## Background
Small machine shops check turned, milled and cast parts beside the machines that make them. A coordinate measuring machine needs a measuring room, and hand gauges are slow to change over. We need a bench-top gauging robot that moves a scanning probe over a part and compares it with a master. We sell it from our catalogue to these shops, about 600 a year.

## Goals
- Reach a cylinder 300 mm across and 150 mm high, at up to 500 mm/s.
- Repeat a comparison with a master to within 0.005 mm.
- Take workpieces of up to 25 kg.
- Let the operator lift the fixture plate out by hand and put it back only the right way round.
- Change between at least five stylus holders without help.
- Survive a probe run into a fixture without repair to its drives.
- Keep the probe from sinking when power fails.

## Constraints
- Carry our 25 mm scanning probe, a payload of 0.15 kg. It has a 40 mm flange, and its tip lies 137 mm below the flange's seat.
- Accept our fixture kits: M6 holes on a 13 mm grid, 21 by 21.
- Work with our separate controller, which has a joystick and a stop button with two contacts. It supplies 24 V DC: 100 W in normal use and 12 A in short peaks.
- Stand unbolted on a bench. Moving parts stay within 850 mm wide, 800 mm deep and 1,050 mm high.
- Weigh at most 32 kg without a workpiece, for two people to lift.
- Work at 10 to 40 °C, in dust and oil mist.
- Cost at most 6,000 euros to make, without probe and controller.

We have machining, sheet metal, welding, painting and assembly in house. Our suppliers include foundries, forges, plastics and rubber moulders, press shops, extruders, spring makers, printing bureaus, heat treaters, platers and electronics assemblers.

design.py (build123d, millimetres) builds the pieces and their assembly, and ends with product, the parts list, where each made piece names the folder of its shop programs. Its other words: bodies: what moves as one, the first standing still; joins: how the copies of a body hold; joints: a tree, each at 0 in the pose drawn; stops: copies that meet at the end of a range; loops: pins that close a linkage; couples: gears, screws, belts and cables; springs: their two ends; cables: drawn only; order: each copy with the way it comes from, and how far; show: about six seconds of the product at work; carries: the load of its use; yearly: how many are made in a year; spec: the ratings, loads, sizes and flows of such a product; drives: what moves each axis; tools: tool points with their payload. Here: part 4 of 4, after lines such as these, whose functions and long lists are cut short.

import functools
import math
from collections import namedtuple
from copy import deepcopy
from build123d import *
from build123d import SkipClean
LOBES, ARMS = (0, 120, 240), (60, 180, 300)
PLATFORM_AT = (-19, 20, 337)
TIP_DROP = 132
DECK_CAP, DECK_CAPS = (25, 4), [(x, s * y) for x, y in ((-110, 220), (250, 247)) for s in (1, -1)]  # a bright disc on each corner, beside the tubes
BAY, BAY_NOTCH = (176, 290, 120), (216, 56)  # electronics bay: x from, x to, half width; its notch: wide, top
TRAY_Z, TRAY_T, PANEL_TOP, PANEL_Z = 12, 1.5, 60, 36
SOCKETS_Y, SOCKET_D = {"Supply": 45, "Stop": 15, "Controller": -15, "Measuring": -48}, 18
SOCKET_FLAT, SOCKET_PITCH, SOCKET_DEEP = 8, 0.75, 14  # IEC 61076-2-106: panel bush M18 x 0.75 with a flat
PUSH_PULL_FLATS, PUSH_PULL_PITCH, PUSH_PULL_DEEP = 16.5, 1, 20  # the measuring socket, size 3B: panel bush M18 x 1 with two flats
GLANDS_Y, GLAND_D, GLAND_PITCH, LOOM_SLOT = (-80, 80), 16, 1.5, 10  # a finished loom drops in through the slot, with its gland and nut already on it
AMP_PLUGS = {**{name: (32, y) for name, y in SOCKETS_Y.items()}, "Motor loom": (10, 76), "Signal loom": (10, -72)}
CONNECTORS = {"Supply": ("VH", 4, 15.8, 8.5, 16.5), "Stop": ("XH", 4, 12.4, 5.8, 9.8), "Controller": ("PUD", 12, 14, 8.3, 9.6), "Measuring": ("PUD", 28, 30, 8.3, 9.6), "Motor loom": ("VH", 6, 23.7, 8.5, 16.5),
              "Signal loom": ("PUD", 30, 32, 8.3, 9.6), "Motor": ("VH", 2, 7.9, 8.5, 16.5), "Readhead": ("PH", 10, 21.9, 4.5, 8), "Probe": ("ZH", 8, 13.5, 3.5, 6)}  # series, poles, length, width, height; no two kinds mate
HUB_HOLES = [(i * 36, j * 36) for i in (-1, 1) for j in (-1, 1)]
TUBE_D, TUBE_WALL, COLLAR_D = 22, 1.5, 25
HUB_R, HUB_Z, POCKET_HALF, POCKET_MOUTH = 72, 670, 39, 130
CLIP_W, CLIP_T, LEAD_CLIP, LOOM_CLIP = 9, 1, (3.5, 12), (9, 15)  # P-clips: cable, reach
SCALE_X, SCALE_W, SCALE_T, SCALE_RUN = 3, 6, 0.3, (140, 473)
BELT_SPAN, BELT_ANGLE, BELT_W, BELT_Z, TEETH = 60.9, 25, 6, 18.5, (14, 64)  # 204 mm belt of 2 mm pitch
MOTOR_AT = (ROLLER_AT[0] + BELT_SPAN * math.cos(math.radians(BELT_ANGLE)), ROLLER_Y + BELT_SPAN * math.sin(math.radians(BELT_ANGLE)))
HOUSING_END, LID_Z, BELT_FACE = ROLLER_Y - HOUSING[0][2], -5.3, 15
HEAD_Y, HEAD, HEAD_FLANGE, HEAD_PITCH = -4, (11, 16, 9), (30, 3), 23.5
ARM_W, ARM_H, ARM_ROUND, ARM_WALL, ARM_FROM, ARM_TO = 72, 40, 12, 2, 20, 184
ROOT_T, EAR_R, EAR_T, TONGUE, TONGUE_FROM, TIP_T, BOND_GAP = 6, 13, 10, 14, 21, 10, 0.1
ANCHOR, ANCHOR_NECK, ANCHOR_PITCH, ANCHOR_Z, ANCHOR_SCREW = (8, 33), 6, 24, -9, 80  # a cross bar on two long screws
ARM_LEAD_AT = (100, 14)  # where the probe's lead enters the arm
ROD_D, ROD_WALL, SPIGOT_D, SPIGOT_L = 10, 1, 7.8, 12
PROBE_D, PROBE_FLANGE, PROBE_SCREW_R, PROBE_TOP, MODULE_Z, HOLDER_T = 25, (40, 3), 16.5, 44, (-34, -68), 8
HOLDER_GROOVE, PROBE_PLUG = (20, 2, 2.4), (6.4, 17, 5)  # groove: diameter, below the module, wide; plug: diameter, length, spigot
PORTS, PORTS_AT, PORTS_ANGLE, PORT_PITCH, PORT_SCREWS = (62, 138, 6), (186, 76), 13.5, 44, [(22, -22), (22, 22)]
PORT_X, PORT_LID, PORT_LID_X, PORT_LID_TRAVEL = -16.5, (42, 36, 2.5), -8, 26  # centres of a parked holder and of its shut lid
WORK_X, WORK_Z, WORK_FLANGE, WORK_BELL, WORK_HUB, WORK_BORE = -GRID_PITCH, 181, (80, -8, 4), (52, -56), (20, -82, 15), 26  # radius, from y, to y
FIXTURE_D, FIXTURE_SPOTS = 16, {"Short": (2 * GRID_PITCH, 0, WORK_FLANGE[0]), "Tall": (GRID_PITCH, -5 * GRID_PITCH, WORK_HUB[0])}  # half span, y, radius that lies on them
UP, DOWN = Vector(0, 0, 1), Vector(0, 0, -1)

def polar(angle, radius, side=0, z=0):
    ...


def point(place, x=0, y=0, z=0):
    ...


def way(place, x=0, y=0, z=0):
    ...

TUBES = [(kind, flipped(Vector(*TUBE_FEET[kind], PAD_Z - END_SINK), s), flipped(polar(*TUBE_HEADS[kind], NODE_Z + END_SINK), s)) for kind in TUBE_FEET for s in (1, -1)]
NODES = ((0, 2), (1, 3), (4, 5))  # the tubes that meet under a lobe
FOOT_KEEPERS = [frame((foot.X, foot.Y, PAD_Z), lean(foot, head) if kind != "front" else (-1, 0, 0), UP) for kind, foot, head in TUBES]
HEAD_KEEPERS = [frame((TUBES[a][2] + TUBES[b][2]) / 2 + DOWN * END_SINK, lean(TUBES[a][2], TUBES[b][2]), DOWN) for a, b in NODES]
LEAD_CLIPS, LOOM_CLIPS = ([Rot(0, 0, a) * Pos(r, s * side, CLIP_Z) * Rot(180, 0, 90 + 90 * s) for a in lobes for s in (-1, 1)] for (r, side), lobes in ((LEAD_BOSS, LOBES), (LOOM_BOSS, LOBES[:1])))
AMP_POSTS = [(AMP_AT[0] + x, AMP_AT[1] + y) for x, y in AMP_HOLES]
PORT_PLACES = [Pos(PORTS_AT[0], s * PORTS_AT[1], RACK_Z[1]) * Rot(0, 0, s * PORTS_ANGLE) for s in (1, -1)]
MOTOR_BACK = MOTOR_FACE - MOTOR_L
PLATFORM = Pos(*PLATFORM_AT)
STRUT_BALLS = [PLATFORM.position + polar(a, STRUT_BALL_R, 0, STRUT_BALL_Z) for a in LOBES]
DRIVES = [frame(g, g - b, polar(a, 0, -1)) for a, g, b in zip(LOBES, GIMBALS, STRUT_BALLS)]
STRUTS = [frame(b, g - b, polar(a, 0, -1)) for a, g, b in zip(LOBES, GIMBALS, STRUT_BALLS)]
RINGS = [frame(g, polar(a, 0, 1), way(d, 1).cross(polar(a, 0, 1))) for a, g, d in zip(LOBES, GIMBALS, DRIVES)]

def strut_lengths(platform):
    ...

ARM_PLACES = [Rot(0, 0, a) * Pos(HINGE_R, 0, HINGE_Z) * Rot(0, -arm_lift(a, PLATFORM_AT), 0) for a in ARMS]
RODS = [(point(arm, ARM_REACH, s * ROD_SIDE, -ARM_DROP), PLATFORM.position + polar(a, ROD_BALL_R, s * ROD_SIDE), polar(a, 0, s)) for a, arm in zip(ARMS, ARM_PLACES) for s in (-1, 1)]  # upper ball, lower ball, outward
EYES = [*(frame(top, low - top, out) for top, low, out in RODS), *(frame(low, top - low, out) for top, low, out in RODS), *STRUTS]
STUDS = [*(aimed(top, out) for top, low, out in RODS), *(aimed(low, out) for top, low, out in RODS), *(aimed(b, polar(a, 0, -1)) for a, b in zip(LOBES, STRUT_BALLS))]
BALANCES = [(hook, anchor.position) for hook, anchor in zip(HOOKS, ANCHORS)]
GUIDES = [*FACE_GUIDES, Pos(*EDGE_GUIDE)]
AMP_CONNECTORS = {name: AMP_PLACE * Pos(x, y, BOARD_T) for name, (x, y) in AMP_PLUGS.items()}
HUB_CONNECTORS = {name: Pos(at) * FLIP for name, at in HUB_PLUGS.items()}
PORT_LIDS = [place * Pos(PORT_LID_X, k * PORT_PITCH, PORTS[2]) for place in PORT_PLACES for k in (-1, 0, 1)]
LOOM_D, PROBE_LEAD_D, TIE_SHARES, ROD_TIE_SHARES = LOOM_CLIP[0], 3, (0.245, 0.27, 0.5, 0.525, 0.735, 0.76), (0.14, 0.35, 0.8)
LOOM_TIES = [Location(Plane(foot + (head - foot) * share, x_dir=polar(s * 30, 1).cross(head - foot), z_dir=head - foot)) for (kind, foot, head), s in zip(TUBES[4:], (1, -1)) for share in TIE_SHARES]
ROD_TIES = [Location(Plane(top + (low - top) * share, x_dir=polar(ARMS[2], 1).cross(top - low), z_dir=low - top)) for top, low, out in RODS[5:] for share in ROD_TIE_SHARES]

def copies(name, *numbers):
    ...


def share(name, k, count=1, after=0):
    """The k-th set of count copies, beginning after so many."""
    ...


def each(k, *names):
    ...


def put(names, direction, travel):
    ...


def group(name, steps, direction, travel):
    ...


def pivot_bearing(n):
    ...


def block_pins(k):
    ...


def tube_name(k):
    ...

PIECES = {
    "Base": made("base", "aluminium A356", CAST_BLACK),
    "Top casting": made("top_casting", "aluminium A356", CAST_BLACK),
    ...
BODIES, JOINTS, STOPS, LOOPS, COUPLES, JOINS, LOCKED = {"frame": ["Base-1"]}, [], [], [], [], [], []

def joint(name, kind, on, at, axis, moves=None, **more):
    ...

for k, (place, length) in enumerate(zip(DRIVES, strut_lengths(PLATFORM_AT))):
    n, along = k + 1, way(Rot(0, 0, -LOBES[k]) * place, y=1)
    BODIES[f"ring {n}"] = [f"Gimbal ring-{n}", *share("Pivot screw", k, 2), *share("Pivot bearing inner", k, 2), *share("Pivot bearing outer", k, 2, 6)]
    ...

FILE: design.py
BODIES["platform"] = ["Platform-1", *each(0, "Probe body", "Probe plug", "Probe module", "Stylus holder", "Stylus", "Dome"), *(c for name in ("Bumper", "Probe screw", "Dome screw") for c in share(name, 0, 3)), *share("Ball stud", 0, 9, 6)]
joint("platform", "ball", "strut 1", STRUT_BALLS[0], way(STRUTS[0], z=1))
for k, (top, low, out) in enumerate(RODS):
    BODIES[f"rod {k + 1}"] = [f"Rod-{k + 1}", *each(k, "Eye", "Leaf", "Leaf screw"), *each(k + 6, "Eye", "Leaf", "Leaf screw"), *share("Rod tie", 0, len(ROD_TIES)) * (k == 5)]
    joint(f"rod {k + 1}", "ball", f"arm {k // 2 + 1}", top, low - top)
    LOOPS.append({"between": [f"rod {k + 1}", "platform"], "type": "ball", "at": list(low), "axis": list(out)})
    JOINS += [*([c, f"Rod-{k + 1}", "glue"] for c in copies("Eye", k + 1, k + 7)), *([c, tube_name(k), "glue"] for c in each(k, "Tube foot", "Tube head")),
              [f"Seat dowel-{k + 1}", "Base-1", "glue"], *([c, f"{name} block-{k + 1}", how] for name, j in (("Gimbal", k), ("Pivot", k + 6)) for c, how in zip(block_pins(j), ("press", "glue")))]
    LOCKED += [(f"Pivot screw-{k + 7}", f"Pivot block-{k + 1}"), each(k, "Wedge screw", "Gimbal block"), *((c, "Base-1") for c in share("Keeper screw", k, 2)), *((c, "Top casting-1") for c in share("Keeper screw", k + 6, 2))]
for n, place in enumerate(PORT_LIDS, 1):
    BODIES[f"port lid {n}"] = [f"Port lid-{n}"]
    joint(f"port lid {n}", "slide", "frame", place.position, way(place, 1), range=[0, PORT_LID_TRAVEL])
LOCKED += [(c, "Platform-1") for c in share("Ball stud", 0, 9, 6)]
JOINS += [[*pair, "glue"] for pair in LOCKED]  # medium thread lock, which a key undoes
JOINS += [["Badge-1", "Base-1", "glue"], *(["Workpiece-1", f"{kind} post-{n}", "rests"] for kind in FIXTURE_SPOTS for n in (1, 2)), *([c, "Tray-1", "press"] for c in share("Standoff", 0, len(AMP_POSTS))),
          *([c, f"Rear tube-{k + 1}", "tie"] for k in (0, 1) for c in share("Loom tie", k, len(TIE_SHARES))), *([c, "Rod-6", "tie"] for c in share("Rod tie", 0, len(ROD_TIES))),
          *([c, "Rack foot-1", "press"] for c in share("Rack dowel", 0, 2)), *([c, "Rack post-1", "press"] for c in share("Post dowel", 0, 4)), ["Probe plug-1", "Probe body-1", "press"]]
AMP_HEADERS = [f"{name} connector-1" for name in AMP_PLUGS]
HUB_HEADERS = ["Motor loom connector-2", "Signal loom connector-2", "Probe connector-1", *share("Motor connector", 0, 3), *share("Readhead connector", 0, 3)]
JOINS += [*([c, "Amplifier board-1", "solder"] for c in AMP_HEADERS), *([c, "Junction board-1", "solder"] for c in HUB_HEADERS)]


def drive_steps(k):
    """One drive in its gimbal, built on the bench with its pinch slack; the gimbal's preload is set from below once its blocks are bolted up."""
    place, n = DRIVES[k], k + 1
    x, y, z = way(place, 1), way(place, y=1), way(place, z=1)
    guides = [list(pair) for pair in zip(share("Guide inner", k, len(GUIDES)), share("Guide roller", k, len(GUIDES)))]
    face_guide = lambda j: group(f"guide {4 * k + j + 1}", [{"put": [f"Face guide pin-{4 * k + j + 1}"]}, put(guides[j], x, 12)], -z, 35)
    pinch_rollers = [[f"Pinch inner-{2 * k + j}", f"Pinch roller-{2 * k + j}"] for j in (1, 2)]
    roller_bearings = [[f"Roller bearing inner-{2 * k + j}", f"Roller bearing outer-{2 * k + j}"] for j in (1, 2)]
    lid = [{"put": [f"Drive lid-{n}"]}, *face_guide(2), *face_guide(3), put([f"Guide leaf-{n}"], -z, 10), put(share("Guide screw", k, 2), -z, 12), put([f"Wave washer-{n}"], z, 12)]
    steps = [
        {"put": [f"Drive chassis-{n}"]}, put(pivot_bearing(2 * k + 1), -x, 10), put(pivot_bearing(2 * k + 2), x, 10), *face_guide(0), *face_guide(1),
        put([f"Edge guide pin-{n}", *share("Lid dowel", k, 2)], -z, 30), put(guides[4], -z, 20),
        *group(f"roller {n}", [{"put": [f"Drive roller-{n}"]}, put(roller_bearings[0], z, 30), put(roller_bearings[1], -z, 10)], -z, 45),  # pressed on by their inner rings; the outer rings slide into their seats
        *group(f"pinch {n}", [{"put": [f"Pinch carrier-{n}"]}, *(put(pair, -x, 20) for pair in pinch_rollers), put(share("Pinch pin", k, 2), z, 15),
                              *group(f"spring {n}", [{"put": [f"Spring seat-{n}"]}, put([f"Pinch spring-{n}"], -x, 16)], x, 6)], -z, 20),
        *group(f"lid {n}", lid, -z, 20), put(share("Lid screw", k, 4), -z, 25),
        put(each(k, "Motor case", "Motor rotor"), -z, 45), put(share("Motor screw", k, 2), z, 15), put(each(k, "Motor pulley", "Roller pulley"), z, 20),
        put([f"Pulley screw-{n}"], way(place * Rot(0, 0, BELT_ANGLE), 1), 8), put([f"Pulley screw-{n + 3}"], x, 10), {"put": [f"Belt-{n}"], "in_place": "wound"},
        put([f"Readhead-{n}"], z, 15), put(share("Readhead screw", k, 2), z, 10), put([f"Belt cover-{n}"], z, 25), put(share("Cover screw", 2 * k, 3), z, 30),
        put([f"Motor cover-{n}"], -z, 35), put(share("Cover screw", 2 * k + 1, 3), -z, 40), put([f"Grommet-{n}"], -z, 8), put([f"Wiper-{2 * k + 1}"], y, 10), put([f"Wiper-{2 * n}"], -y, 10)]
    side = way(RINGS[k], y=1)
    steps += group(f"ring {n}", [{"put": [f"Gimbal ring-{n}"]}, put(pivot_bearing(2 * k + 7), -side, 10), put(pivot_bearing(2 * k + 8), side, 10)], y, 30)
    for j, s in enumerate((-1, 1), 2 * k):
        block = [{"put": [f"Gimbal block-{j + 1}"]}, put(block_pins(j), UP, 10), put([f"Gimbal pin-{j + 1}"], side * s, 25)]
        steps += [put([f"Pivot screw-{j + 1}"], x * s, 25), *group(f"block {j + 1}", block, side * s, 10)]
    return [*group(f"drive {n}", steps, DOWN, 110), put(share("Block screw", k, 4), DOWN, 130), put(share("Wedge screw", k, 2), DOWN, 130)]


def arm_steps(k):
    """The spring is hooked on its anchor in the open, before the tip goes in."""
    place, n = ARM_PLACES[k], k + 1
    x, y, z = way(place, 1), way(place, y=1), way(place, z=1)
    tip = [{"put": [f"Arm tip-{n}"]}, put([f"Spring anchor-{n}"], -x, 20), put(share("Anchor screw", k, 2), x, ANCHOR_SCREW + 5), put([f"Balance spring-{n}"], BALANCES[k][0] - BALANCES[k][1], 20)]
    steps = [{"put": [f"Arm tube-{n}"]}, *[put(["Grommet-4"], -z, 8)] * (k == 2), put([f"Arm root-{n}"], -x, 20), put(pivot_bearing(2 * k + 13), -y, 10), put(pivot_bearing(2 * k + 14), y, 10),
             *group(f"tip {n}", tip, x, 210), put([f"Arm fin-{n}"], z, 10)]
    blocks = [step for j in (2 * k, 2 * k + 1) for step in group(f"hinge block {j + 1}", [{"put": [f"Pivot block-{j + 1}"]}, put(block_pins(j + 6), DOWN, 10)], UP, 25)]
    return [*blocks, put(share("Block screw", k, 4, 12), UP, 30), *group(f"arm {n}", steps, UP, 70),
            *(put([screw], y * s, 25) for screw, s in zip(share("Pivot screw", k, 2, 6), (-1, 1))), put([f"Arm cap-{n}"], x, 25), put([f"Tab screw-{n}"], -z, 25)]


def joint_steps(k):
    """A ball stud goes through its eye, then the leaf is screwed on."""
    return [put([f"Ball stud-{k + 1}"], way(STUDS[k], z=1), 22), put([f"Leaf-{k + 1}"], way(EYES[k], z=1), 6), put([f"Leaf screw-{k + 1}"], way(EYES[k], z=1), 8)]


def tube_steps(k):
    kind, low, high = TUBES[k]
    return [{"put": [tube_name(k)]}, put([f"Tube foot-{k + 1}"], low - high, 25), put([f"Tube head-{k + 1}"], high - low, 25), put([f"Keeper-{k + 1}"], way(FOOT_KEEPERS[k], y=-1), 25)]


def mechanism_steps():
    """All that hangs from the top casting, built on a stand."""
    clips = [*share("Lead clip", 0, len(LEAD_CLIPS)), *share("Loom clip", 0, len(LOOM_CLIPS))]
    spider = [{"put": ["Spring spider-1"]}, *(step for k, a in enumerate(ARMS) for step in (put([f"Hook bush-{k + 1}"], UP, 12), put([f"Hook pin-{k + 1}"], polar(a, 0, 1), 35)))]
    steps = [{"put": ["Top casting-1"]}, *group("junction", [{"put": ["Junction board-1"]}, put(HUB_HEADERS, DOWN, 10)], DOWN, 70), put(share("Board screw", 0, len(HUB_HOLES), len(AMP_POSTS)), DOWN, 60),
             put(clips, DOWN, 100), put(share("Clip screw", 0, len(clips)), DOWN, 100), *group("spider", spider, UP, 20), put(share("Spider screw", 0, 3), UP, 25)]
    for k in range(3):
        steps += [*drive_steps(k), *arm_steps(k)]
    for k, place in enumerate(STRUTS):
        up = way(place, y=1)
        strut = [{"put": [f"Strut-{k + 1}"]}, *(put([track], way(place, s), 5) for track, s in zip(share("Track", k, 2), (-1, 1))), put([f"Scale-{k + 1}"], way(place, z=1), 5),
                 put([f"Eye-{k + 13}"], -up, 20), put([f"Strut cap-{k + 1}"], up, 25), put([f"Cap screw-{k + 1}"], up, 30)]
        steps += [*group(f"strut {k + 1}", strut, up, 400), put([f"Stop screw-{k + 1}"], way(place, z=1), 12),
                  put([f"Pinch screw-{k + 1}"], way(place, 1), 15)]  # only now: run in until the rollers touch, then 1.7 mm on
    probe = group("probe", [{"put": each(0, "Probe body", "Probe module", "Stylus holder")}, put(["Stylus-1"], DOWN, 10)], UP, 145)
    steps += group("platform", [{"put": ["Platform-1"]}, *probe, put(share("Probe screw", 0, 3), UP, 12), put(["Dome-1"], UP, 60), put(share("Dome screw", 0, 3), UP, 10), put(["Probe plug-1"], UP, 20)], DOWN, 80)
    steps += [step for k in range(12, 15) for step in joint_steps(k)]
    for k, (top, low, out) in enumerate(RODS):
        rod = [{"put": [f"Rod-{k + 1}"]}, put([f"Eye-{k + 1}"], top - low, 20), put([f"Eye-{k + 7}"], low - top, 20)]
        steps += [{"group": f"rod {k + 1}", "steps": rod}, {"put": [f"@rod {k + 1}"], "path": [list(out * 2), list(polar(ARMS[k // 2], 60, 0, -60))]}, *joint_steps(k), *joint_steps(k + 6)]
    return [*steps, *(put([f"Bumper-{k + 1}"], polar(a, 1), 15) for k, a in enumerate(LOBES))]

ORDER = [
    {"put": ["Base-1"]}, put(share("Foot", 0, 4), DOWN, 15), put(["Badge-1"], (-1, 0, 0), 10), put(share("Seat dowel", 0, 6), UP, 20), put(share("Plate guide", 0, 3), UP, 20),
    put(share("Deck cap", 0, len(DECK_CAPS)), UP, 10), put(share("Deck screw", 0, len(DECK_CAPS)), UP, 15),
    *group("tray", [{"put": ["Tray-1"]}, put(share("Standoff", 0, len(AMP_POSTS)), DOWN, 12), put([*(f"{name} socket-1" for name in SOCKETS_Y), *share("Gland", 0, 2)], (1, 0, 0), 25),
                    put([*share("Panel nut", 0, 3), "Measuring nut-1", *share("Gland nut", 0, 2)], (-1, 0, 0), 20), *group("amplifier", [{"put": ["Amplifier board-1"]}, put(AMP_HEADERS, UP, 10)], UP, 50),
                    put(share("Board screw", 0, len(AMP_POSTS)), UP, 15)], DOWN, 60), put(share("Tray screw", 0, 4), DOWN, 15),
    *group("post", [{"put": ["Rack foot-1"]}, put(share("Rack dowel", 0, 2), DOWN, 10),
                    *group("dowelled post", [{"put": ["Rack post-1"]}, put(share("Post dowel", 0, 2), DOWN, 10), put(share("Post dowel", 1, 2), UP, 10)], UP, 15), put(copies("Post screw", 1, 2), DOWN, 35)], UP, 20),
    put(copies("Rack screw", 1, 2), UP, 45),
    *group("rack", [{"put": ["Rack beam-1"]}, *(put([f"Change ports-{k + 1}", *share("Port lid", k, 3)], UP, 15) for k in (0, 1)), put(share("Port screw", 0, 4), UP, 18)], UP, 25), put(copies("Beam screw", 1, 2), UP, 15)]
for n, (pair, place) in enumerate(zip(NODES, HEAD_KEEPERS), 1):
    legs = [step for k, s in zip(pair, (-1, 1)) for step in group(f"tube {k + 1}", tube_steps(k), way(place, y=s), 25)]
    ORDER += [*group(f"legs {n}", [{"put": [f"Head keeper-{n}"]}, *legs], UP, 30), *(put(share("Keeper screw", k, 2), UP, 12) for k in pair)]
ORDER += [
    *group("top", mechanism_steps(), UP, 420), *(put([screw], DOWN, 30) for screw in share("Keeper screw", 0, 8, 12)),  # a jig holds the tubes' heads and keepers while the top comes down
    *({"put": [screw], "path": [[0, 0, -150], [150, 0, 0]]} for screw in share("Keeper screw", 0, 4, 20)),  # from behind, over the rack
    {"put": [*share("Loom tie", 0, 2 * len(TIE_SHARES)), *share("Rod tie", 0, len(ROD_TIES))], "in_place": "tied"},
    {"group": "plate", "steps": [{"put": ["Fixture plate-1"]}, put(share("Seat ball", 0, 3), DOWN, 12), put(share("Fixture foot", 0, 4), UP, 10), put(share("Fixture screw", 0, 4), UP, 25),
                                 put([*copies("Short post", 1, 2), *copies("Tall post", 1, 2)], UP, 15), put(["Workpiece-1"], UP, 30)]},
    {"put": ["@plate"], "path": [[0, 0, 15], [-400, 0, 0]]}]


def cable(d, finish, *stations):
    """Stations are a body, its place, a point and a heading in that place."""
    return {"d": d, "finish": finish, "through": [[body, list(point(place, *at)), list(way(place, *heading).normalized())] for body, place, at, heading in stations]}


def clipped(place, clip, side):
    """The station where a cable runs through that clip toward the hub."""
    return "frame", place, (0, clip[1], -clip[0] / 2 - 0.2), (side, 0, 0)


def plugged(places, name, sense=-1):
    """The station where a cable enters (-1) or leaves its plug."""
    return "frame", places[name], (0, 0, CONNECTORS[name.rstrip(" 123")][-1]), (0, 0, sense)


# Rails, all from the controller's 24 V supply (12 A peak) through the supply socket and a 15 A fuse on the amplifier board:
#   24 V motor rail, 10.7 A with all three struts at their peak: through two 16 A stop relays in series to three DRV8871 bridges (1 A rated, limited to 3.55 A each).
#     The bulk capacitors lie before the relays, which so close on no inrush. When the second drops, it puts 2.2 ohms, 7 W, across the rail, which brakes the motors through the bridges' diodes.
#   24 V logic rail, 1 A fuse: the relays' coils, and two isolated converters with a ground of their own:
#     +5 V, 0.4 A, for the three readheads and the probe; +12 V and -12 V, 0.1 A, for the probe.
#     That ground joins the controller's through two poles of the measuring socket, so the probe's 0 V sense carries no current. With the cable out, 1 Mohm ties it to the supply's ground.
# Stop button: it is in the operator's joystick, which is left out with the controller. Its two normally closed contacts plug into the stop socket, and each feeds one relay's coil.
#   At every stop the controller reads CHECK and RUN, which show a welded contact or an open brake resistor.
# Motors 1 to 3: controller socket, bridges U1 to U3, motor loom (left rear tube), junction board, motor leads.
# Readheads 1 to 3 (RS-422 pairs, and limit lines for both ends of the stroke) and the probe (three outputs and their 0 V sense): their leads, junction board, screened signal loom (right rear tube),
#   amplifier board, measuring socket. They share no wire with the motors.
# Temperature: a thermistor on the junction board, beside a screw into the top casting and far from the electronics bay. It touches no ground, and has a pair of its own in the signal loom and the measuring socket.
CABLES, HERE = [], Location()
for (name, y), d in zip(SOCKETS_Y.items(), (4.5, 3, 3.5, 4.5)):
    CABLES.append(cable(d, "grey rubber", ("frame", HERE, (BAY[1] - (PUSH_PULL_DEEP if name == "Measuring" else SOCKET_DEEP), y, PANEL_Z), (-1, 0, 0.4)), ("frame", AMP_CONNECTORS[name], (0, 0, CONNECTORS[name][-1]), (-1, 0, -0.8))))
for k, (s, loom) in enumerate(((1, "Motor loom"), (-1, "Signal loom"))):
    ties = LOOM_TIES[k * len(TIE_SHARES):(k + 1) * len(TIE_SHARES)]
    CABLES.append(cable(LOOM_D, "black rubber", ("frame", AMP_CONNECTORS[loom], (0, 0, CONNECTORS[loom][-1]), (1, 0, 0.6)), ("frame", HERE, (BAY[1] - 12, s * GLANDS_Y[1], PANEL_Z), (1, 0, 0)),
                        ("frame", HERE, (BAY[1] + 23, s * GLANDS_Y[1], PANEL_Z), (1, 0, 0)), ("frame", HERE, (356, s * 135, 40), (-0.25, s, 0.1)), ("frame", HERE, (312, s * 205, 92), (-1, s * 0.2, 1)),
                        *(("frame", tie, (0, (TUBE_D + LOOM_D) / 2 + 1, 0), (0, 0, 1)) for tie in ties), ("frame", HERE, (290, s * 55, 540), (-0.5, 0, 1)),
                        ("frame", HERE, (245, s * 64, 580), (-1, s * 0.1, 0.6)), ("frame", HERE, (193, s * 67, 598), (-1, 0, 0.4)), clipped(LOOM_CLIPS[1 - k], LOOM_CLIP, s),
                        ("frame", HERE, (96, s * 58, 632), (-0.7, -s * 0.6, -0.9)), ("frame", HERE, (83, s * 41, 599), (-0.7, -s * 0.6, -0.9)), ("frame", HERE, (51, s * 22, 592), (-1, -s * 0.5, 0.5)), plugged(HUB_CONNECTORS, loom)))
# Each motor's lead hangs in a loose loop across its gimbal, 180 to 190 mm from grommet to clip, so that it stays slack at full swing
for k, (a, place) in enumerate(zip(LOBES, DRIVES)):
    lobe, drive = Rot(0, 0, a), f"drive {k + 1}"
    to_hub = lambda s, name: [("frame", lobe, (190, s * 63, 612), (-0.5, s * 0.3, 1)), clipped(LEAD_CLIPS[2 * k + (s > 0)], LEAD_CLIP, s), ("frame", lobe, (126, s * 44, 628), (-1, -s * 0.6, -0.7)),
                              ("frame", lobe, (75, s * 12, 615), (-1, -s * 0.3, -0.6)), ("frame", lobe, (38, s * 5, 603), (-1, 0, 0)), plugged(HUB_CONNECTORS, f"{name} {k + 1}")]
    CABLES += [cable(LEAD_CLIP[0], "black rubber", (drive, place, (*MOTOR_AT, MOTOR_BACK), (0, 0, -1)), (drive, place, (*MOTOR_AT, MOTOR_BACK - 9), (0, 0, -1)), ("frame", lobe, (176, 82, 547), (-0.7, 0.1, 1)), *to_hub(1, "Motor")),
               cable(LEAD_CLIP[0], "black rubber", (drive, place, (SCALE_X - 4, HEAD_Y - HEAD_FLANGE[0] / 2, BELT_FACE + 2), (0, -1, 0.3)), (drive, place, (0, -32, 30), (0, -0.5, 1)), ("frame", lobe, (190, -62, 578), (0.5, -0.6, 0.8)),
                     *to_hub(-1, "Readhead"))]
# The probe's lead has a loose loop across each of its rod's joints: 170 mm of lead below, over a gap of at most 122, and 170 mm at the elbow, over at most 115
UNDER_ARM = PLATFORM * Rot(0, 0, ARMS[2])
CABLES.append(cable(PROBE_LEAD_D, "light grey rubber", ("platform", PLATFORM, (0, 0, PROBE_TOP + PROBE_PLUG[1]), (0, 0, 1)), ("platform", UNDER_ARM, (18, 4, 105), (1, 0.3, 0)), ("platform", UNDER_ARM, (38, 14, 75), (0.2, 0.2, -1)),
                    ("platform", UNDER_ARM, (62, 30, 40), (1, 0.5, 0)), *(("rod 6", tie, (0, (ROD_D + PROBE_LEAD_D) / 2 + 1, 0), (0, 0, -1)) for tie in reversed(ROD_TIES)),
                    ("arm 3", ARM_PLACES[2], (154, 35, -44), (-1, 0, 0.2)), ("arm 3", ARM_PLACES[2], (132, 28, -62), (-0.4, -0.2, -1)), ("arm 3", ARM_PLACES[2], (116, 20, -86), (-1, -0.4, 0)),
                    ("arm 3", ARM_PLACES[2], (*ARM_LEAD_AT, -60), (0, 0, 1)), ("arm 3", ARM_PLACES[2], (*ARM_LEAD_AT, 2 - ARM_H / 2), (0, 0, 1)),
                    ("arm 3", ARM_PLACES[2], (ARM_LEAD_AT[0] - 15, ARM_LEAD_AT[1], -4), (-1, 0, 0)), ("arm 3", ARM_PLACES[2], (ARM_FROM - ROOT_T, ARM_LEAD_AT[1], -4), (-1, 0, -0.3)),
                    ("frame", Rot(0, 0, ARMS[2]), (HUB_R + 7, ARM_LEAD_AT[1], 635), (0, 0, -1)), ("frame", Rot(0, 0, ARMS[2]), (HUB_R + 7, ARM_LEAD_AT[1], 590), (0, 0, -1)),
                    ("frame", Rot(0, 0, ARMS[2]), (60, 8, 572), (-1, 0, 0)), plugged(HUB_CONNECTORS, "Probe")))


def go(x, y, tip, seconds, **more):
    lengths = zip(strut_lengths((x, y, tip + TIP_DROP)), strut_lengths(PLATFORM_AT))
    return {"move": {f"strut {k + 1}": round(there - here, 2) for k, (there, here) in enumerate(lengths)}, "seconds": seconds, **more}


def scan(radius, y, angles):
    """The stylus follows a round face of the workpiece."""
    spots = [polar(a, radius + 4.5) for a in angles]
    return [go(WORK_X + p.X, y, WORK_Z + p.Y - 2.5, 0.13 if k else 0.4, steady=bool(k)) for k, p in enumerate(spots)]


def dock(back, seconds, **more):
    """The stylus holder stands that far before its place in the outer right port, whose lid the probe pushes open."""
    at = point(PORT_PLACES[1], PORT_X - back, -PORT_PITCH, PORTS[2])
    step = go(at.X, at.Y, at.Z - MODULE_Z[1] - TIP_DROP, seconds, **more)
    step["move"]["port lid 4"] = max(PORT_LID_TRAVEL - 0.5 - back, 0)
    return step


DOCKING = [dock(45, 0.6), *(dock(back, 0.1, steady=True) for back in (25.5, 17, 8.5, 0, 0, 8.5, 17, 25.5, 45))]
CLEAR_Z, RIM_Y, HUB_Y = WORK_Z + WORK_FLANGE[0] + 20, sum(WORK_FLANGE[1:]) / 2, WORK_HUB[1] + 6
SHOW = [go(PLATFORM_AT[0], 30, CLEAR_Z, 0.5), go(-115, RIM_Y, CLEAR_Z, 0.5), *scan(WORK_FLANGE[0], RIM_Y, range(170, 0, -16)), go(110, -90, 160, 0.6), go(40, HUB_Y, WORK_Z + 25, 0.4),
        *scan(WORK_HUB[0], HUB_Y, range(30, 151, 24)), go(0, -95, WORK_Z + 45, 0.2), *DOCKING, go(110, 40, 215, 0.4), go(*PLATFORM_AT[:2], PLATFORM_AT[2] - TIP_DROP, 0.4)]

product = {
    "name": "Parallel gauging robot, 300 mm",
    "yearly": 600,
    "pieces": PIECES,
    "bodies": BODIES,
    "joins": JOINS,
    "joints": JOINTS,
    "stops": STOPS,
    "loops": LOOPS,
    "couples": COUPLES,
    # 41 mN m rated, 146 at the bridge's limit, through 14:64 at 95% onto a 10 mm roller; 500 mm/s is 4400 rpm. The roller, pressed with 486 N, passes 145 N to the steel track (friction 0.3), and half of that oiled
    "drives": [{"joint": f"strut {k + 1}", "by": each(k, "Motor case", "Motor rotor"), "rated": 35, "peak": 127, "speed": 500} for k in range(3)],
    "tools": [{"on": "Stylus-1", "at": list(PLATFORM.position - UP * TIP_DROP), "payload_kg": 0.15}],
    "springs": [{"copy": f"Balance spring-{k + 1}", "from": ["frame", list(a)], "to": [f"arm {k + 1}", list(b)]} for k, (a, b) in enumerate(BALANCES)],
    "cables": CABLES,
    "order": ORDER,
    "show": SHOW,
    "carries": [{"on": ["Fixture plate-1"], "newtons": 245}],
    "spec": {"grams": 28000, "volts": 24, "watts": 100},  # the 25 kg machine and its 3 kg fixture plate, without the workpiece
}
